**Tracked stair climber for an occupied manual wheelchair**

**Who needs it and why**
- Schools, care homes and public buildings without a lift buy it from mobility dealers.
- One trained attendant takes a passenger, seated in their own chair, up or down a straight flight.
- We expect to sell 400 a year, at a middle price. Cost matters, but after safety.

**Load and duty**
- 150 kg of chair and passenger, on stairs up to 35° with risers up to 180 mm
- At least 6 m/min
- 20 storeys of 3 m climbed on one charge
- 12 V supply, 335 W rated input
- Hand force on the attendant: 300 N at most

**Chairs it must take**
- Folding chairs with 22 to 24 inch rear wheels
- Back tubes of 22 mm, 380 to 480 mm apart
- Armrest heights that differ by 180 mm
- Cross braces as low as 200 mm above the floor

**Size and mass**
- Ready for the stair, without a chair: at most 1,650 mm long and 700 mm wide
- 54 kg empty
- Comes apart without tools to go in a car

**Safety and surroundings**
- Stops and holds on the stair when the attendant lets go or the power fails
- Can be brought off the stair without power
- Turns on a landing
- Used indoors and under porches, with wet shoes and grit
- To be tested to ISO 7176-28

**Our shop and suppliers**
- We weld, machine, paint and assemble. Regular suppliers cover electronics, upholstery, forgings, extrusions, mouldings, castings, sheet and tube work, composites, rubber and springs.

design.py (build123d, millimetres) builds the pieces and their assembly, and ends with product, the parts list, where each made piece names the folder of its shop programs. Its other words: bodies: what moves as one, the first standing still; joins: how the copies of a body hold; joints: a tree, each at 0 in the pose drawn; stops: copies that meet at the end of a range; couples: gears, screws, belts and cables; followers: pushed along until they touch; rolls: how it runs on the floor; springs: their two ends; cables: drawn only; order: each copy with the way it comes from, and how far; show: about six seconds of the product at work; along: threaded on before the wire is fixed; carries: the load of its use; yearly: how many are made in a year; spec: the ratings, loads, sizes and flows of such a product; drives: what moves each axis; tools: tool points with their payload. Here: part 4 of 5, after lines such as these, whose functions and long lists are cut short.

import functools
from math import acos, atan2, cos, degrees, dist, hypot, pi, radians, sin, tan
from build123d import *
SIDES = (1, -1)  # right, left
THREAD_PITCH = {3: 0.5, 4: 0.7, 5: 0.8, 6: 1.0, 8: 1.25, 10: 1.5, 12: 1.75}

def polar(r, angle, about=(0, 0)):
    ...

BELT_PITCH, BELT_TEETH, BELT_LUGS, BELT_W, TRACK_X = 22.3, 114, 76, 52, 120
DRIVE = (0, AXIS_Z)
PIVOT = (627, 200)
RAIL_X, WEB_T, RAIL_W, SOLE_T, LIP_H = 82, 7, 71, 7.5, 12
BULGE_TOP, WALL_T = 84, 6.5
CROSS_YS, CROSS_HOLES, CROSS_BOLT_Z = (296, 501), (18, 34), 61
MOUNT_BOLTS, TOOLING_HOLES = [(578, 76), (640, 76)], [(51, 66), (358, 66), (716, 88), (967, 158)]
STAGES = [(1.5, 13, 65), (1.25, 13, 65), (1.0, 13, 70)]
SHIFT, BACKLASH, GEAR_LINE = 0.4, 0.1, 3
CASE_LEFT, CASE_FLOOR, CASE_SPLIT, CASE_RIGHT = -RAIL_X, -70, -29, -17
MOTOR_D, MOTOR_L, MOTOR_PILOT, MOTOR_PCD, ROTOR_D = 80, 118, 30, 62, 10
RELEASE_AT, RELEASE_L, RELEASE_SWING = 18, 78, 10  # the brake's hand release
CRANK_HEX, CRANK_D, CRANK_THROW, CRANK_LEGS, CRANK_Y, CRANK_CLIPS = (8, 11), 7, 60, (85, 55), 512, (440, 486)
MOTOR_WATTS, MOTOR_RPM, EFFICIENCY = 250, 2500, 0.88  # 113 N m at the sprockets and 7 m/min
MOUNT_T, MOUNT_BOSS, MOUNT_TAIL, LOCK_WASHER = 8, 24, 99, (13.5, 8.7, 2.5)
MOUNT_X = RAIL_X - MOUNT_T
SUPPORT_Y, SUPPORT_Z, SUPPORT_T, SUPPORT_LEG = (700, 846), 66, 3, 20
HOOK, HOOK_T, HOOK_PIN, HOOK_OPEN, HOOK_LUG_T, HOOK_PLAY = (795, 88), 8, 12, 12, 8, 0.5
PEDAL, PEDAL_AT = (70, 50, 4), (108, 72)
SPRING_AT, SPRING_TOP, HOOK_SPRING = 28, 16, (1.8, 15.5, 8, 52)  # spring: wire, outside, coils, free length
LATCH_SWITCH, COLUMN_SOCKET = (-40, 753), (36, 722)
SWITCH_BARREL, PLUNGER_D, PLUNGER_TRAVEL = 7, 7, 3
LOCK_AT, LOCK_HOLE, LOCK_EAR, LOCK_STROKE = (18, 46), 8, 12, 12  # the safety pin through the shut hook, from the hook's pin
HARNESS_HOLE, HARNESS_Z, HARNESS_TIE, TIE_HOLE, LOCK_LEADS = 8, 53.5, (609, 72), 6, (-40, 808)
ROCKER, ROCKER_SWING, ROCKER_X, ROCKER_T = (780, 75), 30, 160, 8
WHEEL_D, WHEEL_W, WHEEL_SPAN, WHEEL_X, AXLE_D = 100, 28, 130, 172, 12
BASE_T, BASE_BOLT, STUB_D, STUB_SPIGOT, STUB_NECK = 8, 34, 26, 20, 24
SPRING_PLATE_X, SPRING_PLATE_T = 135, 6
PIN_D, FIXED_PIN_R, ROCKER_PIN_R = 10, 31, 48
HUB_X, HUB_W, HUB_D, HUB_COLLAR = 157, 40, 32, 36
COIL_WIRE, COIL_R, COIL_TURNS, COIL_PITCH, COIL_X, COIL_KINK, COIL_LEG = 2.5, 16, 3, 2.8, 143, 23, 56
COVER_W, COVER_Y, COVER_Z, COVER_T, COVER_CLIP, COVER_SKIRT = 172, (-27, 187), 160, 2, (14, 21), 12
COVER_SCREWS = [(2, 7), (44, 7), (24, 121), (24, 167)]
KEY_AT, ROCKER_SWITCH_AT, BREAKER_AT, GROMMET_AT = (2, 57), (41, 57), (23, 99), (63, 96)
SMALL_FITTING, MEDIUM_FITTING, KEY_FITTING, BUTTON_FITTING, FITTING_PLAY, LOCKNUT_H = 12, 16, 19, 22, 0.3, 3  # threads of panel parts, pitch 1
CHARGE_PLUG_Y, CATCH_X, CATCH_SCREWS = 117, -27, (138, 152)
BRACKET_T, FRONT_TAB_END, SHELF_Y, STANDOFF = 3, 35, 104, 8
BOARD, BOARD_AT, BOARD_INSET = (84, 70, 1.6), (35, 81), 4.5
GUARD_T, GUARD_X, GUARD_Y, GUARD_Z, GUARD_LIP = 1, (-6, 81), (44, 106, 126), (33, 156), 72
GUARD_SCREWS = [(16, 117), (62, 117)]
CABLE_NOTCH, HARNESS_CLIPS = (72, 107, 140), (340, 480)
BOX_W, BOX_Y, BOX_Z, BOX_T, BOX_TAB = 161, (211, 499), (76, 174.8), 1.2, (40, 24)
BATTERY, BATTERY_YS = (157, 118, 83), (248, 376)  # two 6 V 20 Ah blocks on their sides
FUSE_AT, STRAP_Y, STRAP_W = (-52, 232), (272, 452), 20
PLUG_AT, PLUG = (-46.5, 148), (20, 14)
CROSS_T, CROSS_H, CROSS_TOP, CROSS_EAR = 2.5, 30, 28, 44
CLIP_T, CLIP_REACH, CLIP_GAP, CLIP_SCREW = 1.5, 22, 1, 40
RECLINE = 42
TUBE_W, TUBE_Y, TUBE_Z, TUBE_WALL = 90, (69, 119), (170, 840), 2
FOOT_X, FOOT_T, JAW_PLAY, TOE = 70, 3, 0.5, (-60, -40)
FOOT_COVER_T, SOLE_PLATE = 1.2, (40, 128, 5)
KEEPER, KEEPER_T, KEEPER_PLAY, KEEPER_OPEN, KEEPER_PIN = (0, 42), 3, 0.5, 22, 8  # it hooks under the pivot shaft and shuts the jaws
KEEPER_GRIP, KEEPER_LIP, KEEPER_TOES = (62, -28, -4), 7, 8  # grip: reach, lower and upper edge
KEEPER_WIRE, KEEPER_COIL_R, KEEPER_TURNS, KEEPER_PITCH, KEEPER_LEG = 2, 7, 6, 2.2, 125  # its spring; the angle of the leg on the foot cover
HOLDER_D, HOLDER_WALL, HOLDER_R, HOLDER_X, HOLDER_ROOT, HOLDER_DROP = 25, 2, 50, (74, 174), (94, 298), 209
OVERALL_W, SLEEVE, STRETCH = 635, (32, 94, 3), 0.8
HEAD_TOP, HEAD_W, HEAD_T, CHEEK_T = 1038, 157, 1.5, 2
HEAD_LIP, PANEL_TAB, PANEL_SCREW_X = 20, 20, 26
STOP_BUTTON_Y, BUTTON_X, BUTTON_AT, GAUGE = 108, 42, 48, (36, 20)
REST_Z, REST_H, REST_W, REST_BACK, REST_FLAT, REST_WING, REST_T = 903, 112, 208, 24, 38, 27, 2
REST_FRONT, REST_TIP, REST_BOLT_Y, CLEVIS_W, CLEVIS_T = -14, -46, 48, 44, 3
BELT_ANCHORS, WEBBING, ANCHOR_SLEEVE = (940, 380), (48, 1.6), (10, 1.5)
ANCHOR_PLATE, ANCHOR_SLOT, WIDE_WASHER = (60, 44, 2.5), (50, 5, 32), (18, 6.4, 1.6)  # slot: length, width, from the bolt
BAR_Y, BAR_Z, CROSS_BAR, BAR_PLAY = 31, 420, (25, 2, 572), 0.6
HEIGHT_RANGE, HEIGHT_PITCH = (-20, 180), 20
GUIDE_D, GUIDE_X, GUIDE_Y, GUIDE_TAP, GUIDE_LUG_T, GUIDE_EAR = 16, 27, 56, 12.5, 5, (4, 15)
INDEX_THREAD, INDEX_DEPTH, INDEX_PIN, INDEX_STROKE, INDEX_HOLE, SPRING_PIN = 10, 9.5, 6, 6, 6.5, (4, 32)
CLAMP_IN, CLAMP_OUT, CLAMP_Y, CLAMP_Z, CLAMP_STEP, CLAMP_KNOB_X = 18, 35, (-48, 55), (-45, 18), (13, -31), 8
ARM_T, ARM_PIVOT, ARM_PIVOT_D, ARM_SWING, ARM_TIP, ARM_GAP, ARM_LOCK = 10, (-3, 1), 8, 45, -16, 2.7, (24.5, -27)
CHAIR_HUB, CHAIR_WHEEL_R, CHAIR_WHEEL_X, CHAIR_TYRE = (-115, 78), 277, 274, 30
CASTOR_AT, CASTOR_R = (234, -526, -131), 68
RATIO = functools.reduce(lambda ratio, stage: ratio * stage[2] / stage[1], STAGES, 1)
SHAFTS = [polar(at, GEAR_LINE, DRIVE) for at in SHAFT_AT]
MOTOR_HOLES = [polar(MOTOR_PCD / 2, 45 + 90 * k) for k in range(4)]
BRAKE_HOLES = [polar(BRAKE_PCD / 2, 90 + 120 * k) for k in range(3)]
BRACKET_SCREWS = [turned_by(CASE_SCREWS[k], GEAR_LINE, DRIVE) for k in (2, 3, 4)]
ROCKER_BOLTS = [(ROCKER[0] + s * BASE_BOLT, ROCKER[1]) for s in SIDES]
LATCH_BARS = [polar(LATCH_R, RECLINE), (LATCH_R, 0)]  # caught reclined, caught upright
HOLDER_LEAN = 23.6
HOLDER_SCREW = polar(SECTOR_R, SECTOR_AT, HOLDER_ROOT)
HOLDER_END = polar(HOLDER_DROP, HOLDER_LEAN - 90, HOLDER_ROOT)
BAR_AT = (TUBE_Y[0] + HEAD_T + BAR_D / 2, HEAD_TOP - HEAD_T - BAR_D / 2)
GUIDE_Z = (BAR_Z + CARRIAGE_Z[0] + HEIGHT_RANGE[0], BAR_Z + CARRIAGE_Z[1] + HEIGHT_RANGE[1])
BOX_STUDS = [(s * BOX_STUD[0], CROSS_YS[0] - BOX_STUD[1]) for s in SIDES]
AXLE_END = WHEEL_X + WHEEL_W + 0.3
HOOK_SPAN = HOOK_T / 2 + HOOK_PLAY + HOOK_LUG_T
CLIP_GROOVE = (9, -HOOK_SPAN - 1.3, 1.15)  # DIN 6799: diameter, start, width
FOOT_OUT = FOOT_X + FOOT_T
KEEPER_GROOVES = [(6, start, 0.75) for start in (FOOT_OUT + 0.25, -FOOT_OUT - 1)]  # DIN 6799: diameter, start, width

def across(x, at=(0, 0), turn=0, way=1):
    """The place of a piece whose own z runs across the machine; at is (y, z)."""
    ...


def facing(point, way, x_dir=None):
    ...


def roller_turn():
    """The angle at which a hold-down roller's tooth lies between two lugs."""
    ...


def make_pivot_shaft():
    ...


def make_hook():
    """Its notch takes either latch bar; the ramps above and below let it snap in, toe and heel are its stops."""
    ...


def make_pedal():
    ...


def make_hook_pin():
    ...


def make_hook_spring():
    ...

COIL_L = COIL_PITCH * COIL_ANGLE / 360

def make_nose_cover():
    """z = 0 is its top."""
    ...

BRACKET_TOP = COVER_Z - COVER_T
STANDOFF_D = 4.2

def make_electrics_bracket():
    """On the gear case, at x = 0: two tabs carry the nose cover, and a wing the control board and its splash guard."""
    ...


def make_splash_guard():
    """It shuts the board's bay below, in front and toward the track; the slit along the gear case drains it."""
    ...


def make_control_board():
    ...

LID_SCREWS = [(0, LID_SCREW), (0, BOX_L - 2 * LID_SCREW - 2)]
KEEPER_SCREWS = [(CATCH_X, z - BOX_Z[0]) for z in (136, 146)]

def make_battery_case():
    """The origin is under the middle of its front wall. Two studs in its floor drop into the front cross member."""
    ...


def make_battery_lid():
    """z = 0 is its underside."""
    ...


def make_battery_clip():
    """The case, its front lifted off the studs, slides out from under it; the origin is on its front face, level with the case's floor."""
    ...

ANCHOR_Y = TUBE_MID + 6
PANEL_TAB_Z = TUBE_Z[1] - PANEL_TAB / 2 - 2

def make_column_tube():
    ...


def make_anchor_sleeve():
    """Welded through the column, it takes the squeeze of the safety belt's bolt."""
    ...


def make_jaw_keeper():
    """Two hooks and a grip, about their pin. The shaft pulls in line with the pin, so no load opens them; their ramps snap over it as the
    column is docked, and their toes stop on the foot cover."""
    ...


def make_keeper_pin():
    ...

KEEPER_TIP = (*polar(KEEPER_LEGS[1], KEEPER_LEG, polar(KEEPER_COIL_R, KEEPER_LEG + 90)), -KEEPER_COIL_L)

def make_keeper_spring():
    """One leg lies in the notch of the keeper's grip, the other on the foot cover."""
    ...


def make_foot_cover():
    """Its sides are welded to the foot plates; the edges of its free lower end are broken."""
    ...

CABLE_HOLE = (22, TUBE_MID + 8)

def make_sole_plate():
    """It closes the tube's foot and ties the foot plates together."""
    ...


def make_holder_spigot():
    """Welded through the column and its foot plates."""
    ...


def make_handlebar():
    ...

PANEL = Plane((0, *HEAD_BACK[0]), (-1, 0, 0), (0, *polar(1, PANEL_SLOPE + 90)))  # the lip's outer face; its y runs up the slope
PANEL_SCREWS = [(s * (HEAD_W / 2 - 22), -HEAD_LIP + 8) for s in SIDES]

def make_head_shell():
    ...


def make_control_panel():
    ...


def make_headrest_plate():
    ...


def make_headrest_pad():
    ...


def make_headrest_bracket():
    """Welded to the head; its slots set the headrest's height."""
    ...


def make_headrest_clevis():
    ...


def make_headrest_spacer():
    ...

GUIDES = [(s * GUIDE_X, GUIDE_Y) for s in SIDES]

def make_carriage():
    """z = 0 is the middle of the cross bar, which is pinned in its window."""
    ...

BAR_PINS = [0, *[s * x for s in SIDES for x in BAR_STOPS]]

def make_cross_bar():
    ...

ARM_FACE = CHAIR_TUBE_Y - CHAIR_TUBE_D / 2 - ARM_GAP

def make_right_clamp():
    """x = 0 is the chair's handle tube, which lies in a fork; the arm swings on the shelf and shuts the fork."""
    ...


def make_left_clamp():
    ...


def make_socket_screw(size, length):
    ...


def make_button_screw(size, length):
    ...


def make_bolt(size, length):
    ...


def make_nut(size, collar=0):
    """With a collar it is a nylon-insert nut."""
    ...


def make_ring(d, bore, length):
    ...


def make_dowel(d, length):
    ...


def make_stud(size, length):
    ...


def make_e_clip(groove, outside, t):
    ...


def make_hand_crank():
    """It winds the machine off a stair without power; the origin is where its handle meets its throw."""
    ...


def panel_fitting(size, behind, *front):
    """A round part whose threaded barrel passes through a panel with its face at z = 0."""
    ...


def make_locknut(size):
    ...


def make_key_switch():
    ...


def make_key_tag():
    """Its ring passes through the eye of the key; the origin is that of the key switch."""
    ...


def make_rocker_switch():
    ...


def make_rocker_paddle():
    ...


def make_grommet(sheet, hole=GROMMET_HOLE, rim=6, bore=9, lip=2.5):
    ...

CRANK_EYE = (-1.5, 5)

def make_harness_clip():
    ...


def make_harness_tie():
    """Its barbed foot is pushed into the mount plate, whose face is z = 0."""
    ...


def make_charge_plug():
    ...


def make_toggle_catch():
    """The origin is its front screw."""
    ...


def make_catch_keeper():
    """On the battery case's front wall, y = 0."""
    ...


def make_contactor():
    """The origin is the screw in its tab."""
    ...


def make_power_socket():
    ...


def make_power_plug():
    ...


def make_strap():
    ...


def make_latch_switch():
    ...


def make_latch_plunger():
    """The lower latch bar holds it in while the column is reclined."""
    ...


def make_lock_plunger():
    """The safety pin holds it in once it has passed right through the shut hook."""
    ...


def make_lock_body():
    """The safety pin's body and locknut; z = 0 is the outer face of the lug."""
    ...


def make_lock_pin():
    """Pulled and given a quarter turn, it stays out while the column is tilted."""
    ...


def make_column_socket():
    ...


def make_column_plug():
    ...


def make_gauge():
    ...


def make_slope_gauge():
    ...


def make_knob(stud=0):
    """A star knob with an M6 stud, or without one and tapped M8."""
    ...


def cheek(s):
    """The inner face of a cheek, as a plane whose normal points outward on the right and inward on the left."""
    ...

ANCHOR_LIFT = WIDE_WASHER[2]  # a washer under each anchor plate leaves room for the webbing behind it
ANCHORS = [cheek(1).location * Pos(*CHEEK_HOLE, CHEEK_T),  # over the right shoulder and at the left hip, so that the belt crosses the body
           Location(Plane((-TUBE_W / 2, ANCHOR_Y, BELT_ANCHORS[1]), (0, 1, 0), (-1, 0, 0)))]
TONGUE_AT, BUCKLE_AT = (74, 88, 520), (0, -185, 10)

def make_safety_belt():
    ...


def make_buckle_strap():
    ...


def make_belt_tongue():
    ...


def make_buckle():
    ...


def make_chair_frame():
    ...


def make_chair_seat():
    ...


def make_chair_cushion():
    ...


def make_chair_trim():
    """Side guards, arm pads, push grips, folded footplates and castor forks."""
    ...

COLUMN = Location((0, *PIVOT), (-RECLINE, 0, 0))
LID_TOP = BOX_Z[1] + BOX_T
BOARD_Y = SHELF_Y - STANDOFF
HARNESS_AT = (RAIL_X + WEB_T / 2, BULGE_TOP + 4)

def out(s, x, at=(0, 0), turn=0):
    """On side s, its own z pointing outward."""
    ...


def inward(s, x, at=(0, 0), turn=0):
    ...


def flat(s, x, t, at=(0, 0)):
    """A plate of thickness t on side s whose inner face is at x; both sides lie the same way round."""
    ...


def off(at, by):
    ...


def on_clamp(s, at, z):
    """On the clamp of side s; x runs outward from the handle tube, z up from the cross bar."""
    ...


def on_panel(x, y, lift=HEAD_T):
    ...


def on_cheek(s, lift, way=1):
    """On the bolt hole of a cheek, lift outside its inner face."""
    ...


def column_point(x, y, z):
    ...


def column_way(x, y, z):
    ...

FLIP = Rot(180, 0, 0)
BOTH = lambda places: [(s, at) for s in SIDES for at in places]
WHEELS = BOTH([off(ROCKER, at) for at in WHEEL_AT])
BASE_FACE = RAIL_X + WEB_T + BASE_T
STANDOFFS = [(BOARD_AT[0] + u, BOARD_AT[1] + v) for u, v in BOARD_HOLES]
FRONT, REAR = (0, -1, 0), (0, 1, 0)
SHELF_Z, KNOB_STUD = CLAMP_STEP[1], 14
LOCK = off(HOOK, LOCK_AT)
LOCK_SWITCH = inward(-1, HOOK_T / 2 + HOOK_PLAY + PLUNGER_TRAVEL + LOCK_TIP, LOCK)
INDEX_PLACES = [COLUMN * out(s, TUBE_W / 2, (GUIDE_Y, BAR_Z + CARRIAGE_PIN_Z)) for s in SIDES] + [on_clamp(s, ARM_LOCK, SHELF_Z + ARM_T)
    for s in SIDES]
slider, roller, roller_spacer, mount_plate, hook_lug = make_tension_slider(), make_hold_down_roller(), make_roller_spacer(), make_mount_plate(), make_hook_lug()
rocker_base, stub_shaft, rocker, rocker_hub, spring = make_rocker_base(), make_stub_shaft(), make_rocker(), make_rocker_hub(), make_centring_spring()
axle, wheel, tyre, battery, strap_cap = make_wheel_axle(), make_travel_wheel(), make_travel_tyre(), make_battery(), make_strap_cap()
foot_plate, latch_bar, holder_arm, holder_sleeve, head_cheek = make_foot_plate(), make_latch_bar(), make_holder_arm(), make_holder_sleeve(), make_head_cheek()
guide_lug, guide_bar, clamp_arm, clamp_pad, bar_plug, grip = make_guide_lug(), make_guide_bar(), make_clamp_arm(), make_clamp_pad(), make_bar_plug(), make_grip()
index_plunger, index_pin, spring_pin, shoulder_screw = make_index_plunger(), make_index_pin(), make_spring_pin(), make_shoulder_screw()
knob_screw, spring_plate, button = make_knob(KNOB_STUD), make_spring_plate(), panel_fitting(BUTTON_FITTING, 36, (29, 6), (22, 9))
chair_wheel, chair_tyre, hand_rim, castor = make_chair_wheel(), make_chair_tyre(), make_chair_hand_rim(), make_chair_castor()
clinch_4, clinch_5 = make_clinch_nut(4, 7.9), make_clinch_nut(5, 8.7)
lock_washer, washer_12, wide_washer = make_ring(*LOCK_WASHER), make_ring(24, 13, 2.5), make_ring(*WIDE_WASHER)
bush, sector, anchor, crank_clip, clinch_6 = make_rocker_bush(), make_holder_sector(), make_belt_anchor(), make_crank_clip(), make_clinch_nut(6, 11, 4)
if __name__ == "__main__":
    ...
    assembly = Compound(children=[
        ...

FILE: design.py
        *[out(s, RAIL_X + WEB_T + LOCK_WASHER[2], at) * make_socket_screw(8, 20) for s, at in BOTH(MOUNT_BOLTS)],  # Mount screw
        *[out(s, BASE_FACE + LOCK_WASHER[2], at) * make_socket_screw(8, 25) for s, at in BOTH(ROCKER_BOLTS)],  # Rocker screw
        across(0, PIVOT) * make_pivot_shaft(),  # Pivot shaft-1
        *[out(s, RAIL_X, PIVOT) * roller_spacer for s in SIDES],  # Roller spacer
        *[across(s * TRACK_X, PIVOT, roller_turn()) * roller for s in SIDES],  # Hold-down roller
        across(0, HOOK) * make_hook(),  # Hook-1
        Pos(0, *off(HOOK, PEDAL_AT)) * make_pedal(),  # Pedal-1
        across(0, HOOK) * make_hook_pin(),  # Hook pin-1
        across(CLIP_GROOVE[1], HOOK, 90) * make_e_clip(CLIP_GROOVE[0], 18.5, 1.1),  # Hook clip-1
        Pos(0, HOOK[0] + SPRING_AT, SUPPORT_Z) * make_hook_spring(),  # Hook spring-1
        Pos(0, HOOK[0] + SPRING_AT, SUPPORT_Z - SUPPORT_T) * FLIP * make_socket_screw(6, 12),  # Spring seat screw-1
        Pos(*LATCH_SWITCH, SUPPORT_Z) * make_latch_switch(),  # Latch switch-1
        Pos(*LATCH_SWITCH, SUPPORT_Z) * make_latch_plunger(),  # Latch plunger-1
        out(1, HOOK_SPAN, LOCK) * make_lock_body(),  # Lock body-1
        out(1, HOOK_SPAN, LOCK) * make_lock_pin(),  # Lock pin-1
        LOCK_SWITCH * make_latch_switch(),  # Lock switch-1
        LOCK_SWITCH * make_lock_plunger(),  # Lock plunger-1
        *[place * make_grommet(SUPPORT_T, HARNESS_HOLE, 3, 5.4, 1.4) for place in (facing((COLUMN_SOCKET[0], SUPPORT_Y[0], HARNESS_Z), FRONT), Pos(*LOCK_LEADS, SUPPORT_Z))],  # Harness grommet
        inward(1, MOUNT_X, HARNESS_TIE) * make_harness_tie(),  # Harness tie-1
        Pos(*COLUMN_SOCKET, SUPPORT_Z) * make_column_socket(),  # Column socket-1
        Pos(*COLUMN_SOCKET, SUPPORT_Z) * make_column_plug(),  # Column plug-1
        *[flat(s, RAIL_X + WEB_T, BASE_T, ROCKER) * rocker_base for s in SIDES],  # Rocker base
        *[out(s, 0, ROCKER) * stub_shaft for s in SIDES],  # Stub shaft
        *[flat(s, SPRING_PLATE_X, SPRING_PLATE_T, ROCKER) * spring_plate for s in SIDES],  # Spring plate
        *[out(s, RAIL_X + WEB_T, off(ROCKER, (0, FIXED_PIN_R))) * make_dowel(PIN_D, 80) for s in SIDES],  # Fixed pin
        *[flat(s, COIL_X, COIL_L, ROCKER) * spring for s in SIDES],  # Centring spring
        *[flat(s, ROCKER_X, ROCKER_T, ROCKER) * rocker for s in SIDES],  # Rocker
        *[out(s, HUB_X, ROCKER) * rocker_hub for s in SIDES],  # Rocker hub
        *[inward(s, ROCKER_X + ROCKER_T, off(ROCKER, (0, ROCKER_PIN_R))) * make_dowel(PIN_D, 30) for s in SIDES],  # Rocker pin
        *[place * bush for s in SIDES for place in (inward(s, HUB_X, ROCKER), out(s, HUB_X + HUB_W, ROCKER))],  # Rocker bush
        *[out(s, 0, at) * axle for s, at in WHEELS],  # Wheel axle
        *[out(s, AXLE_END, at) * wide_washer for s, at in WHEELS],  # Wheel washer
        *[out(s, AXLE_END + 1.6, at) * make_button_screw(6, 12) for s, at in WHEELS],  # Wheel screw
        *[out(s, WHEEL_X, at) * wheel for s, at in WHEELS],  # Travel wheel
        *[out(s, WHEEL_X, at) * tyre for s, at in WHEELS],  # Travel tyre
        Pos(CASE_RIGHT, 0, 0) * make_electrics_bracket(),  # Electrics bracket-1
        *[Pos(*at, BRACKET_TOP - BRACKET_T) * FLIP * clinch_4 for at in COVER_SCREWS],  # Cover nut
        *[facing((x, SHELF_Y, z), FRONT) * make_ring(STANDOFF_D, 3, STANDOFF) for x, z in STANDOFFS],  # Standoff
        facing((BOARD_AT[0], BOARD_Y, BOARD_AT[1]), FRONT, (1, 0, 0)) * make_control_board(),  # Control board-1
        *[facing((x, BOARD_Y - BOARD[2], z), FRONT) * make_button_screw(3, 6) for x, z in STANDOFFS],  # Board screw
        across(CASE_RIGHT + BRACKET_T, BRACKET_SCREWS[1]) * make_contactor(),  # Contactor-1
        make_splash_guard(),  # Splash guard-1
        *[Pos(*at, GUARD_Z[0] + GUARD_T + BRACKET_T) * clinch_4 for at in GUARD_SCREWS],  # Guard nut
        *[Pos(*at, GUARD_Z[0]) * FLIP * make_button_screw(4, 8) for at in GUARD_SCREWS],  # Guard screw

        *[Pos(-HARNESS_AT[0], y, BULGE_TOP) * crank_clip for y in CRANK_CLIPS],  # Crank clip
        Pos(CRANK_EYE[0] - HARNESS_AT[0], CRANK_Y, BULGE_TOP + CRANK_EYE[1]) * make_hand_crank(),  # Hand crank-1
        *[Pos(HARNESS_AT[0], y, BULGE_TOP) * make_harness_clip() for y in HARNESS_CLIPS],  # Harness clip
        Pos(0, 0, COVER_Z) * make_nose_cover(),  # Nose cover-1
        *[Pos(*at, COVER_Z) * make_button_screw(4, 8) for at in COVER_SCREWS],  # Cover screw
        Pos(*KEY_AT, COVER_Z) * make_key_switch(),  # Key switch-1
        Pos(*KEY_AT, COVER_Z) * make_key_tag(),  # Key tag-1
        Pos(*KEY_AT, COVER_Z - COVER_T) * FLIP * make_locknut(KEY_FITTING),  # Key locknut-1
        Pos(*ROCKER_SWITCH_AT, COVER_Z) * make_rocker_switch(),  # Loading switch-1
        Pos(*ROCKER_SWITCH_AT, COVER_Z) * make_rocker_paddle(),  # Loading paddle-1
        Pos(*BREAKER_AT, COVER_Z) * panel_fitting(SMALL_FITTING, 34, (20, 4), (15, 9)),  # Breaker-1
        Pos(*GROMMET_AT, COVER_Z) * make_grommet(COVER_T),  # Cover grommet-1
        Pos(GROMMET_AT[0] - 1, CHARGE_PLUG_Y, COVER_Z) * make_charge_plug(),  # Charge plug-1
        Pos(CATCH_X, CATCH_SCREWS[0], COVER_Z) * make_toggle_catch(),  # Toggle catch-1
        Pos(CATCH_X, BOX_Y[0], BOX_Z[0]) * make_catch_keeper(),  # Catch keeper-1
        *[Pos(CATCH_X, y, COVER_Z + 1.2) * make_button_screw(3, 6) for y in CATCH_SCREWS],  # Catch screw
        *[facing((x, BOX_Y[0] - 1.2, BOX_Z[0] + z), FRONT) * make_button_screw(3, 6) for x, z in KEEPER_SCREWS],  # Catch screw
        *[Pos(CATCH_X, y, COVER_Z - COVER_T) * FLIP * make_nut(3) for y in CATCH_SCREWS],  # Catch nut
        *[facing((x, BOX_Y[0] + BOX_T, BOX_Z[0] + z), REAR) * make_nut(3) for x, z in KEEPER_SCREWS],  # Catch nut
        Pos(0, BOX_Y[0], BOX_Z[0]) * make_battery_case(),  # Battery case-1
        *[Pos(*at, BOX_Z[0] + BOX_T) * FLIP * make_stud(5, 6) for at in BOX_STUDS],  # Case stud
        *[Pos(0, y, BOX_Z[0] + BOX_T) * battery for y in BATTERY_YS],  # Battery
        Pos(0, BOX_Y[0], BOX_Z[1]) * make_battery_lid(),  # Battery lid-1
        *[Pos(x, BOX_Y[0] + y, BOX_Z[1] - BOX_T) * FLIP * clinch_5 for x, y in LID_SCREWS],  # Lid nut
        *[Pos(x, BOX_Y[0] + y, LID_TOP) * make_button_screw(5, 8) for x, y in LID_SCREWS],  # Lid screw
        Pos(*FUSE_AT, LID_TOP) * panel_fitting(SMALL_FITTING, 38, (15, 3), (13, 7)),  # Fuse holder-1
        Pos(0, STRAP_Y[0], LID_TOP) * make_strap(),  # Carrying strap-1
        *[Location((0, y, LID_TOP), (0, 0, 180 * k)) * strap_cap for k, y in enumerate(STRAP_Y)],  # Strap cap
        *[Pos(0, y, LID_TOP + 4.5) * make_button_screw(5, 12) for y in STRAP_Y],  # Strap screw
        *[Pos(0, y, BOX_Z[1]) * FLIP * make_nut(5) for y in STRAP_Y],  # Strap nut
        facing((PLUG_AT[0], BOX_Y[0], PLUG_AT[1]), FRONT, (1, 0, 0)) * make_power_socket(),  # Power socket-1
        facing((PLUG_AT[0], BOX_Y[0], PLUG_AT[1]), FRONT, (1, 0, 0)) * make_power_plug(),  # Power plug-1
        Pos(0, CROSS_YS[1] + CROSS_T, BOX_Z[0]) * make_battery_clip(),  # Battery clip-1
        *[facing((s * CLIP_SCREW, CROSS_YS[1] + CROSS_T + CLIP_T, BOX_Z[0] - CROSS_H * 2 / 3), REAR) * make_button_screw(5, 8) for s in SIDES],  # Clip screw
        *[facing((s * CLIP_SCREW, CROSS_YS[1], BOX_Z[0] - CROSS_H * 2 / 3), FRONT) * clinch_5 for s in SIDES],  # Clip nut
        COLUMN * make_column_tube(),  # Column tube-1
        COLUMN * across(0, (ANCHOR_Y, BELT_ANCHORS[1])) * make_anchor_sleeve(),  # Anchor sleeve-1
        *[COLUMN * flat(s, FOOT_X, FOOT_T) * foot_plate for s in SIDES],  # Foot plate
        COLUMN * make_foot_cover(),  # Foot cover-1
        COLUMN * Pos(0, 0, TUBE_Z[0] - SOLE_PLATE[2]) * make_sole_plate(),  # Sole plate-1
        COLUMN * Pos(*CABLE_HOLE, TUBE_Z[0] - SOLE_PLATE[2]) * FLIP * make_grommet(SOLE_PLATE[2]),  # Column grommet-1
        *[COLUMN * across(0, at) * latch_bar for at in LATCH_BARS],  # Latch bar
        COLUMN * Pos(0, *KEEPER) * make_jaw_keeper(),  # Jaw keeper-1
        COLUMN * across(0, KEEPER) * make_keeper_pin(),  # Keeper pin-1
        *[COLUMN * across(start, KEEPER, -90) * make_e_clip(d, 12, 0.7) for d, start, _ in KEEPER_GROOVES],  # Keeper clip
        COLUMN * across(0, KEEPER) * make_keeper_spring(),  # Keeper spring-1
        COLUMN * across(0, HOLDER_ROOT) * make_holder_spigot(),  # Holder spigot-1
        *[COLUMN * flat(s, FOOT_OUT, FOOT_T, HOLDER_ROOT) * sector for s in SIDES],  # Holder sector
        *[COLUMN * inward(s, FOOT_X, HOLDER_SCREW) * clinch_6 for s in SIDES],  # Holder nut
        *[COLUMN * Pos(0, *HOLDER_ROOT) * Rot(90 + HOLDER_LEAN, 0, 0) * Rot(0, 90 - 90 * s, 0) * holder_arm for s in SIDES],  # Holder arm
        *[COLUMN * out(s, OVERALL_W / 2 - SLEEVE[1], HOLDER_END) * holder_sleeve for s in SIDES],  # Holder sleeve
        COLUMN * make_head_shell(),  # Head shell-1
        *[COLUMN * cheek(s).location * Pos(0, 0, 0 if s > 0 else -CHEEK_T) * head_cheek for s in SIDES],  # Head cheek
        COLUMN * Location((0, *BAR_AT), (90, 0, 0)) * make_handlebar(),  # Handlebar-1
        *[COLUMN * Location((0, *BAR_AT), (90, 0, 0)) * Rot(0, 90 - 90 * s, 0) * grip for s in SIDES],  # Grip
        COLUMN * make_control_panel(),  # Control panel-1
        *[on_panel(*at, -HEAD_T) * FLIP * clinch_4 for at in PANEL_SCREWS],  # Panel nut
        *[COLUMN * facing((s * PANEL_SCREW_X, TUBE_Y[1] - TUBE_WALL, PANEL_TAB_Z), FRONT) * clinch_4 for s in SIDES],  # Panel nut
        *[on_panel(*at) * make_button_screw(4, 8) for at in PANEL_SCREWS],  # Panel screw
        *[COLUMN * facing((s * PANEL_SCREW_X, TUBE_Y[1] + HEAD_T, PANEL_TAB_Z), REAR) * make_button_screw(4, 8) for s in SIDES],  # Panel screw
        *[on_panel(s * BUTTON_X, -BUTTON_AT) * button for s in SIDES],  # Run button
        on_panel(0, -BUTTON_AT) * make_gauge(),  # Charge gauge-1
        COLUMN * Pos(0, STOP_BUTTON_Y, HEAD_TOP) * panel_fitting(MEDIUM_FITTING, 34, (19, 4), (13, 9), (29, 18)),  # Stop button-1
        *[Pos(*at, z) * make_locknut(SMALL_FITTING) for at, z in ((LATCH_SWITCH, SUPPORT_Z), (BREAKER_AT, BRACKET_TOP - LOCKNUT_H), (FUSE_AT, BOX_Z[1] - LOCKNUT_H))],  # Small locknut
        out(-1, HOOK_SPAN, LOCK) * make_locknut(SMALL_FITTING),  # Small locknut-4
        Pos(*COLUMN_SOCKET, SUPPORT_Z - SUPPORT_T) * FLIP * make_locknut(MEDIUM_FITTING),  # Medium locknut-1
        COLUMN * Pos(0, STOP_BUTTON_Y, HEAD_TOP - HEAD_T) * FLIP * make_locknut(MEDIUM_FITTING),  # Medium locknut-2
        *[on_panel(s * BUTTON_X, -BUTTON_AT, -LOCKNUT_H) * make_locknut(BUTTON_FITTING) for s in SIDES],  # Button locknut
        on_cheek(-1, CHEEK_T) * make_slope_gauge(),  # Slope gauge-1
        COLUMN * make_safety_belt(),  # Safety belt-1
        COLUMN * Pos(*TONGUE_AT) * make_belt_tongue(),  # Belt tongue-1
        COLUMN * ANCHORS[1] * make_buckle_strap(),  # Buckle strap-1
        COLUMN * ANCHORS[1] * Pos(*BUCKLE_AT) * make_buckle(),  # Buckle-1
        *[COLUMN * place * Pos(0, 0, ANCHOR_LIFT) * anchor for place in ANCHORS],  # Belt anchor
        *[place * wide_washer for place in (COLUMN * ANCHORS[0], COLUMN * ANCHORS[1], on_cheek(1, 0, -1))],  # Belt washer
        COLUMN * ANCHORS[0] * Pos(0, 0, ANCHOR_LIFT + ANCHOR_PLATE[2]) * make_button_screw(6, 16),  # Belt screw-1
        COLUMN * ANCHORS[1] * Pos(0, 0, ANCHOR_LIFT + ANCHOR_PLATE[2]) * make_socket_screw(6, 110),  # Belt bolt-1
        *[on_cheek(s, -WIDE_WASHER[2] * (s > 0), -1) * make_nut(6, 1.8) for s in SIDES],  # Column nut
        COLUMN * out(1, TUBE_W / 2, (ANCHOR_Y, BELT_ANCHORS[1])) * make_nut(6, 1.8),  # Column nut-3
        COLUMN * Pos(0, 0, REST_Z) * make_headrest_bracket(),  # Headrest bracket-1
        COLUMN * Pos(0, 0, REST_Z) * make_headrest_clevis(),  # Headrest clevis-1
        COLUMN * Pos(0, 0, REST_Z) * make_headrest_plate(),  # Headrest plate-1
        COLUMN * Pos(0, 0, REST_Z) * make_headrest_pad(),  # Headrest pad-1
        COLUMN * across(0, (REST_BOLT_Y, REST_Z)) * make_headrest_spacer(),  # Headrest spacer-1
        COLUMN * out(-1, CLEVIS_W / 2 + CLEVIS_T, (REST_BOLT_Y, REST_Z)) * make_bolt(8, 65),  # Headrest bolt-1
        COLUMN * out(1, CLEVIS_W / 2 + CLEVIS_T, (REST_BOLT_Y, REST_Z)) * make_knob(),  # Knob nut-1
        *[COLUMN * Pos(0, 0, z) * guide_lug for z in (GUIDE_Z[0] - GUIDE_LUG_T, GUIDE_Z[1])],  # Guide lug
        *[COLUMN * Location((*at, GUIDE_Z[0]), (0, 0, 180 * k)) * guide_bar for k, at in enumerate(GUIDES)],  # Guide bar
        *[COLUMN * facing((*at, z + way * GUIDE_LUG_T), (0, 0, way)) * make_bolt(6, 16) for way, z in zip((-1, 1), GUIDE_Z) for at in GUIDES],  # Guide bolt
        COLUMN * Pos(0, 0, BAR_Z) * make_carriage(),  # Carriage-1
        COLUMN * Pos(0, BAR_Y, BAR_Z) * make_cross_bar(),  # Cross bar-1
        *[COLUMN * Location((x, BAR_Y, BAR_Z), (0, 0, 90)) * spring_pin for x in BAR_PINS],  # Bar pin
        *[COLUMN * out(s, CROSS_BAR[2] / 2, (BAR_Y, BAR_Z)) * bar_plug for s in SIDES],  # Bar plug
        on_clamp(1, (0, 0), 0) * make_right_clamp(),  # Right clamp-1
        on_clamp(-1, (0, 0), 0) * make_left_clamp(),  # Left clamp-1
        *[on_clamp(s, (CLAMP_KNOB_X, BAR_Y + CROSS_BAR[0] / 2 + KNOB_STUD), 0) * Rot(-90, 0, 0) * knob_screw for s in SIDES],  # Knob screw
        *[COLUMN * out(s, FOOT_OUT + FOOT_T, HOLDER_SCREW) * knob_screw for s in SIDES],  # Knob screw
        *[on_clamp(s, (0, 0), SHELF_Z + ARM_T / 2) * Rot(0, 90 - 90 * s, 0) * clamp_arm for s in SIDES],  # Clamp arm
        *[on_clamp(s, (0, ARM_FACE), SHELF_Z + ARM_T / 2) * Rot(0, 90 - 90 * s, 0) * clamp_pad for s in SIDES],  # Clamp pad
        *[on_clamp(s, ARM_PIVOT, SHELF_Z) * shoulder_screw for s in SIDES],  # Arm screw
        *[place * index_plunger for place in INDEX_PLACES],  # Index plunger
        *[place * index_pin for place in INDEX_PLACES],  # Index pin
        COLUMN * make_chair_frame(),  # Chair frame-1
        COLUMN * make_chair_seat(),  # Chair seat-1
        COLUMN * make_chair_cushion(),  # Chair cushion-1
        COLUMN * make_chair_trim(),  # Chair trim-1
        *[COLUMN * out(s, CHAIR_WHEEL_X, CHAIR_HUB) * chair_wheel for s in SIDES],  # Chair wheel
        *[COLUMN * out(s, CHAIR_WHEEL_X, CHAIR_HUB) * chair_tyre for s in SIDES],  # Chair tyre
        *[COLUMN * out(s, CHAIR_WHEEL_X, CHAIR_HUB) * hand_rim for s in SIDES],  # Chair hand rim
        *[COLUMN * out(s, CASTOR_AT[0], CASTOR_AT[1:]) * castor for s in SIDES],  # Chair castor
    ])


BEIGE, BLACK, GREY, ZINC = "#cdc3a8 paint", "#1c1c1e plastic", "#a9a9a2 paint", "zinc steel"
STEEL, SHEET, CAST, GEAR_STEEL, TURNING, ALLOY = "mild steel S235", "steel DC01", "aluminium A356", "case-hardening steel 16MnCr5", "free-cutting steel 11SMnPb30", "aluminium 6061-T6"
MADE = {
    (CAST, BEIGE): ["Right rail", "Left rail"],  # all castings are heat-treated to T6 by the foundry
    (CAST, "#b4b2a6 paint"): ["Gear case", "Gear cover"],
    (CAST, "aluminium"): ["Sprocket"],
    (GEAR_STEEL, "steel"): ["Output wheel", "Second wheel", "First wheel", "Second pinion", "First pinion"],
    ("steel C45", "blackened steel"): ["Output shaft"],
    ("steel C45", ZINC): ["Pivot shaft", "Idler shaft", "Hook pin", "Keeper pin", "Guide bar"],
    ("stainless steel 303", "stainless steel"): ["Seal sleeve"],
    (TURNING, ZINC): ["Idler spacer", "Roller spacer"],
    (ALLOY, "aluminium"): ["Idler", "Carriage"],
    (ALLOY, "black anodised aluminium"): ["Right clamp", "Left clamp"],
    (STEEL, ZINC): ["Sprocket flange", "End washer", "Tension slider", "Cross member", "Headrest spacer"],
    (STEEL, BEIGE): ["Mount plate", "Stop angle", "Hook lug", "Rocker base", "Spring plate", "Rocker", "Column tube", "Foot plate", "Sole plate",
                     "Holder arm", "Handlebar", "Guide lug", "Headrest bracket", "Latch bar", "Anchor sleeve", "Holder sector"],
    ("structural steel S355", BEIGE): ["Support channel", "Stub shaft", "Rocker hub", "Wheel axle", "Holder spigot"],
    ("structural steel S355", ZINC): ["Hook", "Pedal", "Cross bar", "Clamp arm", "Jaw keeper"],
    (SHEET, BEIGE): ["Nose cover", "Battery lid", "Foot cover", "Head shell", "Head cheek", "Control panel"],
    (SHEET, "#23282a paint"): ["Battery case", "Headrest plate", "Headrest clevis"],
    (SHEET, GREY): ["Battery clip"],
    ("galvanised steel DX51D", ZINC): ["Electrics bracket", "Splash guard"],
    ("acetal (POM)", "white plastic"): ["Wear strip"],
    ("PA6", BLACK): ["Hold-down roller"],
    ("foam", "#22262b plastic"): ["Headrest pad"],
    ("rubber NR", "black rubber"): ["Clamp pad"],
    ("spring steel", "blackened steel"): ["Hook spring", "Centring spring", "Keeper spring"],
    ("FR4", "green plastic"): ["Control board"],
}
STANDARD = {  # screws without a locking nut or washer are set with medium threadlocker
    "Strip screw": "ISO10642 M4x10", "Cross screw": "ISO4762 M6x20", "Cross nut": "ISO7040 M6", "Case dowel": "ISO2338 5x16",
    "Case screw": "ISO4762 M5x25", "Ear screw": "ISO10642 M6x16",
    "Output inner ring": "BEARING 6005", "Output outer ring": "BEARING 6005", "Gear inner ring": "BEARING 6001", "Gear outer ring": "BEARING 6001",
    "Idler inner ring": "BEARING 6202", "Idler outer ring": "BEARING 6202",
    "Motor screw": "ISO10642 M5x20", "Brake screw": "ISO7380 M4x35", "Flange screw": "ISO7380 M5x12", "End bolt": "ISO4017 M8x20",
    "Bearing screw": "ISO7380 M6x12", "Wheel screw": "ISO7380 M6x12",
    "Idler washer": "ISO7089 M12", "Idler nut": "ISO7040 M12", "Tension bolt": "ISO4017 M8x40", "Tension nut": "ISO4032 M8",
    "Mount screw": "ISO4762 M8x20", "Rocker screw": "ISO4762 M8x25",
    "Hook clip": "DIN6799 9", "Spring seat screw": "ISO4762 M6x12", "Rocker pin": "ISO2338 10x30", "Standoff": "STANDOFF M3x8",
    "Board screw": "ISO7380 M3x6",
    "Cover screw": "ISO7380 M4x8", "Cover nut": "CLINCH M4", "Case stud": "STUD M5x6", "Catch screw": "ISO7380 M3x6", "Catch nut": "ISO4032 M3",
    "Lid nut": "CLINCH M5", "Lid screw": "ISO7380 M5x8", "Strap screw": "ISO7380 M5x12", "Strap nut": "ISO4032 M5",
    "Clip screw": "ISO7380 M5x8", "Clip nut": "CLINCH M5", "Panel nut": "CLINCH M4", "Panel screw": "ISO7380 M4x8", "Belt screw": "ISO7380 M6x16",
    "Belt bolt": "ISO4762 M6x110", "Column nut": "ISO7040 M6",
    "Headrest bolt": "ISO4017 M8x65", "Guide bolt": "ISO4017 M6x16", "Keeper clip": "DIN6799 6", "Holder nut": "CLINCH M6",
    "Guard nut": "CLINCH M4", "Guard screw": "ISO7380 M4x8",
}


def unit(name, finish, material, grams, **more):
    return {"bought": name, "finish": finish, "material": material, "grams": grams, **more}


def thread(d, start, end, male=False):
    return {"male": male, "d": d, "pitch": THREAD_PITCH[d], "from": list(start), "to": list(end)}


def barrel(size, start=-10, end=0, male=True):
    return [{"male": male, "d": size, "pitch": 1, "from": [0, 0, start], "to": [0, 0, end]}]


def copies(name, *numbers):
    return [f"{name}-{n}" for n in numbers]


def first(name, count):
    return copies(name, *range(1, count + 1))


def of_side(name, n, each):
    """The copies on the right (n = 1) or the left (n = 2)."""
    return copies(name, *range((n - 1) * each + 1, n * each + 1))


def put(what, way=None, travel=40, **more):
    return {"put": [what] if isinstance(what, str) else what, **({"from": list(way), "travel": travel} if way else {}), **more}


def group(name, *steps):
    return {"group": name, "steps": list(steps)}


MOTOR = f"permanent-magnet DC motor 12 V {MOTOR_WATTS} W {MOTOR_RPM} rpm, 15 minute duty, with pinion shaft and hexagon tail"
BRAKE, WHEEL, CATCH, HANDLE = "spring-applied electromagnetic brake 12 V 10 W 2 N m with hand release", "polyurethane wheel 100 x 28, bore 12", "toggle catch with keeper", "strap handle 20 x 180 with end caps"
LOADING, BELT, CHAIR = "momentary rocker switch (on)-off-(on) 12 V 10 A", "two-part safety belt 48 mm with buckle and sewn-on anchor plates", "folding manual wheelchair, 22 inch"
POWER_PLUG, SIGNAL_PLUG, LIMIT_SWITCH = "keyed power connector, 2 poles, 45 A", "keyed round connector 16 mm, 6 poles, 5 A, side entry, with switching contact", "panel-mount plunger limit switch, change-over, 12 V 5 A"
INDEX = f"sprung indexing plunger M{INDEX_THREAD} with locknut, pin {INDEX_PIN}, stroke {INDEX_STROKE}"
LOCK_PIN = f"sprung indexing plunger M{SMALL_FITTING} x 1 with rest position and locknut, pin {INDEX_PIN}, stroke {LOCK_STROKE}"
SHORT_SWITCH = "panel-mount limit switch with short plunger, 1 NO, 12 V 5 A"
UNITS = {
    "Index plunger": unit(INDEX, ZINC, "steel", 14, threads=[thread(INDEX_THREAD, (0, 0, 0), (0, 0, -INDEX_DEPTH), True)]),
    "Index pin": unit(INDEX, BLACK, "steel", 11),
    "Lock body": unit(LOCK_PIN, ZINC, "steel", 22, threads=barrel(SMALL_FITTING, -HOOK_LUG_T)), "Lock pin": unit(LOCK_PIN, "#d8261c plastic", "steel", 16),
    "Lock switch": unit(SHORT_SWITCH, BLACK, "PBT-GF30", 26, threads=barrel(SMALL_FITTING, -SUPPORT_T, SWITCH_BARREL)),
    "Lock plunger": unit(SHORT_SWITCH, "stainless steel", "stainless steel 304", 3),
    "Rocker bush": unit("PTFE-lined flanged bush ISO 3547 20 x 23 x 16.5", "bronze", "phosphor bronze", 15),
    "Hand crank": unit("hand crank with 8 mm hexagon socket, throw 60", ZINC, "steel", 65),
    "Crank clip": unit("edge clip for a 7 mm rod on a 7 mm web", BLACK, "PA6", 1),
    "Harness tie": unit(f"push-mount cable tie for a {TIE_HOLE} mm hole", BLACK, "PA6", 1),
    "Harness grommet": unit("rubber grommet 8 for 3 sheet", "black rubber", "rubber EPDM", 1),
    "Arm screw": unit("shoulder screw ISO 7379 8 x 10, M6", "blackened steel", "alloy steel 42CrMo4", 11,
                      threads=[thread(6, (0, 0, 0), (0, 0, -11), True)]),
    "Bar pin": unit("slotted spring pin ISO 8752 4 x 32", "blackened steel", "spring steel", 2),
    "Fixed pin": unit("hardened dowel pin ISO 8734 10 x 80", "steel", "bearing steel 100Cr6", 49),
    "Mount washer": unit("wedge-lock washer pair for M8", ZINC, "steel", 2),
    "Track": unit(f"steel-corded rubber stair track {BELT_W} wide, {BELT_TEETH} nylon-faced teeth at {BELT_PITCH}", "black rubber", "rubber NR", 2610),
    "Motor": unit(MOTOR, "black paint", "steel", 2100,
                  threads=[thread(5, (u, v, 0), (u, v, 12)) for u, v in MOTOR_HOLES] + [thread(4, (u, v, MOTOR_L), (u, v, MOTOR_L - 10))
                      for u, v in BRAKE_HOLES]),
    "Motor rotor": unit(MOTOR, "steel", "steel", 1050),
    "Brake": unit(BRAKE, ZINC, "steel", 620), "Brake disc": unit(BRAKE, "steel", "steel", 60), "Brake lever": unit(BRAKE, "#d8261c paint", "steel", 40),
    "Shaft seal": unit("radial shaft seal 30 x 40 x 4", "black rubber", "rubber NBR", 7),
    "Output key": unit("parallel key DIN 6885 A 8 x 7 x 18", "steel", "steel C45", 7),
    "Second key": unit("parallel key DIN 6885 A 5 x 5 x 12", "steel", "steel C45", 2),
    "First key": unit("parallel key DIN 6885 A 5 x 5 x 18", "steel", "steel C45", 3),
    "Sprocket key": unit("parallel key DIN 6885 A 8 x 7 x 40", "steel", "steel C45", 17),
    **{f"{name} washer": unit("large washer ISO 7093 6", ZINC, "steel", 3) for name in ("Bearing", "Wheel", "Belt")},
    "Travel wheel": unit(WHEEL, "grey plastic", "PA6", 100), "Travel tyre": unit(WHEEL, "dark grey plastic", "TPU", 85),
    "Battery": unit("sealed lead-acid battery 6 V 20 Ah", "dark grey plastic", "ABS", 3300),
    "Contactor": unit("power relay 12 V 70 A with tab", BLACK, "PBT-GF30", 40),
    "Breaker": unit("thermal circuit breaker 35 A, push to reset", BLACK, "PBT-GF30", 25, threads=barrel(SMALL_FITTING)),
    "Fuse holder": unit("panel fuse holder with slow 40 A fuse 6.3 x 32", BLACK, "bakelite", 18, threads=barrel(SMALL_FITTING)),
    **{f"{name} locknut": unit(f"panel locknut M{size} x 1", ZINC, "steel", size // 5, threads=barrel(size, 0, LOCKNUT_H, False))
       for name, size in (("Small", SMALL_FITTING), ("Medium", MEDIUM_FITTING), ("Key", KEY_FITTING), ("Button", BUTTON_FITTING))},
    "Key switch": unit("key switch 19 mm, change-over, 12 V 3 A, with key", "chrome", "zinc", 50, threads=barrel(KEY_FITTING)),
    "Key tag": unit("key tag with split ring", "#d9d23c plastic", "PP", 4),
    "Loading switch": unit(LOADING, BLACK, "PA6", 22), "Loading paddle": unit(LOADING, "#f0901e plastic", "PA6", 3),
    "Latch switch": unit(LIMIT_SWITCH, BLACK, "PBT-GF30", 26, threads=barrel(SMALL_FITTING, -SUPPORT_T, SWITCH_BARREL)),
    "Latch plunger": unit(LIMIT_SWITCH, "stainless steel", "stainless steel 304", 4),
    "Run button": unit("hold-to-run push button 22 mm, 1 NO + 1 NC, 12 V 3 A", "#2f7d3b plastic", "PA6", 25, threads=barrel(BUTTON_FITTING)),
    "Stop button": unit("emergency stop button 16 mm, 2 NC 3 A", "#d8261c plastic", "PA6", 20, threads=barrel(MEDIUM_FITTING)),
    "Charge gauge": unit("battery charge gauge 12 V 0.2 W", BLACK, "ABS", 18),
    "Slope gauge": unit("pendulum slope indicator 45 degrees with M6 stud", BLACK, "ABS", 20, threads=[thread(6, (0, 0, 0), (0, 0, -12), True)]),
    "Power socket": unit(POWER_PLUG, BLACK, "PC", 10), "Power plug": unit(POWER_PLUG, BLACK, "PC", 18),
    "Column socket": unit(SIGNAL_PLUG, "chrome", "zinc", 14, threads=barrel(MEDIUM_FITTING)), "Column plug": unit(SIGNAL_PLUG, "chrome", "zinc", 20),
    "Charge plug": unit("charging plug, 2 poles, 15 A", BLACK, "PC", 10),
    "Harness clip": unit("edge clip for a 5 mm cable on a 7 mm web", BLACK, "PA6", 1),
    "Cover grommet": unit("rubber grommet 14 for 2 sheet", "black rubber", "rubber EPDM", 1),
    "Column grommet": unit("rubber grommet 14 for 5 plate", "black rubber", "rubber EPDM", 2),
    "Toggle catch": unit(CATCH, "stainless steel", "stainless steel 304", 20),
    "Catch keeper": unit(CATCH, "stainless steel", "stainless steel 304", 4),
    "Carrying strap": unit(HANDLE, BLACK, "PVC", 14), "Strap cap": unit(HANDLE, "chrome", "steel", 12),
    "Grip": unit("foam grip 33 x 25 with closed end", "#22262b plastic", "foam", 15),
    "Holder sleeve": unit("rubber end sleeve 25 x 94", "black rubber", "rubber NR", 35),
    "Bar plug": unit("square tube plug 25 x 2", "dark grey plastic", "HDPE", 6),
    "Safety belt": unit(BELT, "#262a33 fabric", "fabric", 70), "Buckle strap": unit(BELT, "#262a33 fabric", "fabric", 15),
    "Buckle": unit(BELT, BLACK, "acetal (POM)", 70), "Belt tongue": unit(BELT, "chrome", "steel", 40), "Belt anchor": unit(BELT, ZINC, "steel", 42),
    "Knob nut": unit("star knob 32, tapped M8", BLACK, "PA6", 14, threads=[thread(8, (0, 0, 0), (0, 0, 18))]),
    "Knob screw": unit("star knob 32 with stud M6 x 14", BLACK, "PA6", 14, threads=[thread(6, (0, 0, 0), (0, 0, -14), True)]),
    "Chair frame": unit(CHAIR, "chrome", "aluminium", 5200, prop=True), "Chair seat": unit(CHAIR, "#3d3f58 fabric", "fabric", 1100, prop=True),
    "Chair cushion": unit(CHAIR, "#c98a78 fabric", "foam", 250, prop=True), "Chair trim": unit(CHAIR, "#2a2b2e plastic", "PP", 1900, prop=True),
    "Chair wheel": unit(CHAIR, "aluminium", "aluminium", 950, prop=True), "Chair tyre": unit(CHAIR, "#8b8d8a rubber", "rubber", 450, prop=True),
    "Chair hand rim": unit(CHAIR, BLACK, "PP", 300, prop=True), "Chair castor": unit(CHAIR, "#a3a39c plastic", "PP", 260, prop=True),
}
pieces = {
    **{name: {"folder": name.lower().replace(" ", "_").replace("-", "_"), "material": material, "finish": finish}
       for (material, finish), names in MADE.items() for name in names},
    **{name: {"bought": standard, "finish": ZINC if standard.startswith("ISO") and "2338" not in standard else "steel"}
       for name, standard in STANDARD.items()},
    **UNITS,
}
CHAIR_COPIES = ["Chair frame-1", "Chair seat-1", "Chair cushion-1", "Chair trim-1", *first("Chair wheel", 2), *first("Chair tyre", 2),
                *first("Chair hand rim", 2), *first("Chair castor", 2)]
HANDS = [(1, 1, "right"), (2, -1, "left")]
X, Y, Z = [1, 0, 0], [0, 1, 0], [0, 0, 1]
LEFT, AHEAD, BELOW = [-1, 0, 0], [0, -1, 0], [0, 0, -1]
COLUMN_UP, COLUMN_DOWN, COLUMN_BACK, COLUMN_FRONT = column_way(0, 0, 1), column_way(0, 0, -1), column_way(0, 1, 0), column_way(0, -1, 0)
PANEL_OUT, PANEL_IN = column_way(*PANEL.z_dir), column_way(*-PANEL.z_dir)
TRACK_TORQUE = MOTOR_WATTS / (MOTOR_RPM * pi / 30) * RATIO * EFFICIENCY


def hinge(name, on, at, x=0, **more):
    return {"name": name, "type": "hinge", "on": on, "moves": name, "at": [x, *at], "axis": X, **more}


def bearing(name, n):
    return [f"{name} inner ring-{n}", f"{name} outer ring-{n}"]


JAW_PINS, BAR_PINS_OUT = ({f"{hand} {what} pin": INDEX_STROKE for _, _, hand in HANDS} for what in ("jaw", "bar"))
JAWS_OPEN, CHAIR_AWAY = {"right jaw": ARM_SWING, "left jaw": ARM_SWING}, 300
CHAIR_OFF = {**JAW_PINS, **JAWS_OPEN, "chair": CHAIR_AWAY}
UNLOCKED = {"lock pin": LOCK_STROKE}
bodies = {
    "frame": ["Right rail-1"],
    "drive": ["Output shaft-1", "Output wheel-1", "Output key-1", *first("Output inner ring", 2), *first("Seal sleeve", 2), *first("Sprocket", 2),
              *first("Sprocket key", 2),
              *first("Sprocket flange", 2), *first("Flange screw", 8), *first("End washer", 2), *first("End bolt", 2)],
    "second shaft": ["Second pinion-1", "Second wheel-1", "Second key-1", *copies("Gear inner ring", 1, 2)],
    "first shaft": ["First pinion-1", "First wheel-1", "First key-1", *copies("Gear inner ring", 3, 4)],
    "rotor": ["Motor rotor-1", "Brake disc-1"],
    "latch": ["Hook-1", "Pedal-1"],
    "plunger": ["Latch plunger-1"],
    "lock pin": ["Lock pin-1"],
    "lock plunger": ["Lock plunger-1"],
    "brake release": ["Brake lever-1"],
    "keeper": ["Jaw keeper-1"],
    "column": ["Column tube-1", "Anchor sleeve-1", *first("Foot plate", 2), "Foot cover-1", "Sole plate-1", "Column grommet-1",
               *first("Latch bar", 2), *first("Holder arm", 2), *first("Holder sleeve", 2), "Head shell-1",
               *first("Head cheek", 2), "Handlebar-1", *first("Grip", 2), "Control panel-1", *first("Panel nut", 4), *first("Panel screw", 4),
               *first("Run button", 2), "Charge gauge-1", "Stop button-1",
               *first("Button locknut", 2), "Medium locknut-2",
               "Slope gauge-1", "Safety belt-1", "Buckle-1", *first("Belt washer", 3), "Belt screw-1", "Belt bolt-1", *first("Column nut", 3),
               "Belt tongue-1", "Buckle strap-1", *first("Belt anchor", 2), "Keeper pin-1", *first("Keeper clip", 2), "Keeper spring-1", "Holder spigot-1",
               *first("Holder sector", 2), *first("Holder nut", 2), *copies("Knob screw", 3, 4),
               "Headrest bracket-1", "Headrest clevis-1", "Headrest plate-1",
               "Headrest pad-1", "Headrest spacer-1", "Headrest bolt-1", "Knob nut-1", *first("Guide lug", 2), *first("Guide bar", 2),
               *first("Guide bolt", 4)],
    "clamp bar": ["Carriage-1", "Cross bar-1", *first("Bar pin", 5), *first("Bar plug", 2), *first("Index plunger", 2)],
    "chair": CHAIR_COPIES,
}
joints = [  # the belts' tension, the headrest's height and the holder arms are set and screwed fast, and have no joints here
    hinge("drive", "frame", DRIVE), hinge("second shaft", "frame", SHAFTS[1], -50), hinge("first shaft", "frame", SHAFTS[2], -50),
    hinge("rotor", "frame", SHAFTS[3], 40),
    {"name": "brake release", "type": "hinge", "on": "frame", "moves": "brake release", "at": [CASE_RIGHT + MOTOR_L + RELEASE_AT, *SHAFTS[3]],
     "axis": [0, *polar(1, GEAR_LINE - 90)], "range": [0, RELEASE_SWING]},
    {"name": "lock pin", "type": "slide", "on": "frame", "moves": "lock pin", "at": [HOOK_SPAN, *LOCK], "axis": X, "range": [0, LOCK_STROKE]},
    {"name": "lock plunger", "type": "slide", "on": "frame", "moves": "lock plunger", "at": list(LOCK_SWITCH.position), "axis": X,
     "range": [0, PLUNGER_TRAVEL]},
    hinge("latch", "frame", HOOK, range=[-HOOK_OPEN, 0], after=UNLOCKED, holds_by=["Lock pin-1", "Hook-1"]),
    {**hinge("tilt", "frame", PIVOT, range=[0, RECLINE], after=UNLOCKED | {"latch": -HOOK_OPEN}, holds_by=["Hook-1", "Latch bar-1"]),
     "moves": "column"},
    hinge("keeper", "column", column_point(0, *KEEPER)[1:], range=[0, KEEPER_OPEN]),
    {"name": "plunger", "type": "slide", "on": "frame", "moves": "plunger", "at": [*LATCH_SWITCH, SUPPORT_Z], "axis": Z,
     "range": [0, PLUNGER_TRAVEL]},
    {"name": "clamp bar", "type": "slide", "on": "column", "moves": "clamp bar", "at": column_point(0, GUIDE_Y, BAR_Z), "axis": COLUMN_UP,
     "range": list(HEIGHT_RANGE), "after": CHAIR_OFF | BAR_PINS_OUT,
     "holds_by": ["Index pin-1", "Guide bar-1"]},
    # the chair isn't guided: with the column upright it rolls on and off on its own wheels
    {"name": "chair", "type": "slide", "on": "column", "moves": "chair", "at": column_point(0, *CHAIR_HUB), "axis": COLUMN_FRONT,
     "range": [0, CHAIR_AWAY], "comes_out": True, "lifts_off": True, "after": JAW_PINS | JAWS_OPEN},
]

stops = [
    {"joint": "latch", "at": 0, "between": ["Hook-1", "Support channel-1"]},
    {"joint": "latch", "at": -HOOK_OPEN, "between": ["Hook-1", "Support channel-1"]},
    {"joint": "tilt", "at": 0, "between": ["Foot plate-1", "Support channel-1"]},
    {"joint": "tilt", "at": RECLINE, "between": ["Foot plate-1", "Stop angle-1"]},
    *[{"joint": "keeper", "at": at, "between": ["Jaw keeper-1", "Foot cover-1"]} for at in (0, KEEPER_OPEN)],
    *[{"joint": "clamp bar", "at": at, "between": ["Carriage-1", lug]} for at, lug in zip(HEIGHT_RANGE, first("Guide lug", 2))],
]
couples = [
    {"follows": "second shaft", "drive": "drive", "ratio": -STAGES[0][2] / STAGES[0][1], "between": ["Second pinion-1", "Output wheel-1"]},
    {"follows": "first shaft", "drive": "second shaft", "ratio": -STAGES[1][2] / STAGES[1][1], "between": ["First pinion-1", "Second wheel-1"]},
    {"follows": "rotor", "drive": "first shaft", "ratio": -STAGES[2][2] / STAGES[2][1], "between": ["Motor rotor-1", "First wheel-1"]},
]
springs = [{"copy": "Hook spring-1", "from": ["frame", [0, HOOK[0] + SPRING_AT, SUPPORT_Z]],
            "to": ["latch", [0, HOOK[0] + SPRING_AT, HOOK[1] + SPRING_TOP]]},
           {"copy": "Keeper spring-1", "from": ["column", column_point(KEEPER_TIP[2], *off(KEEPER, KEEPER_TIP))],
            "to": ["keeper", column_point(0, *off(KEEPER, (KEEPER_GRIP[0], -KEEPER_COIL_R)))]}]
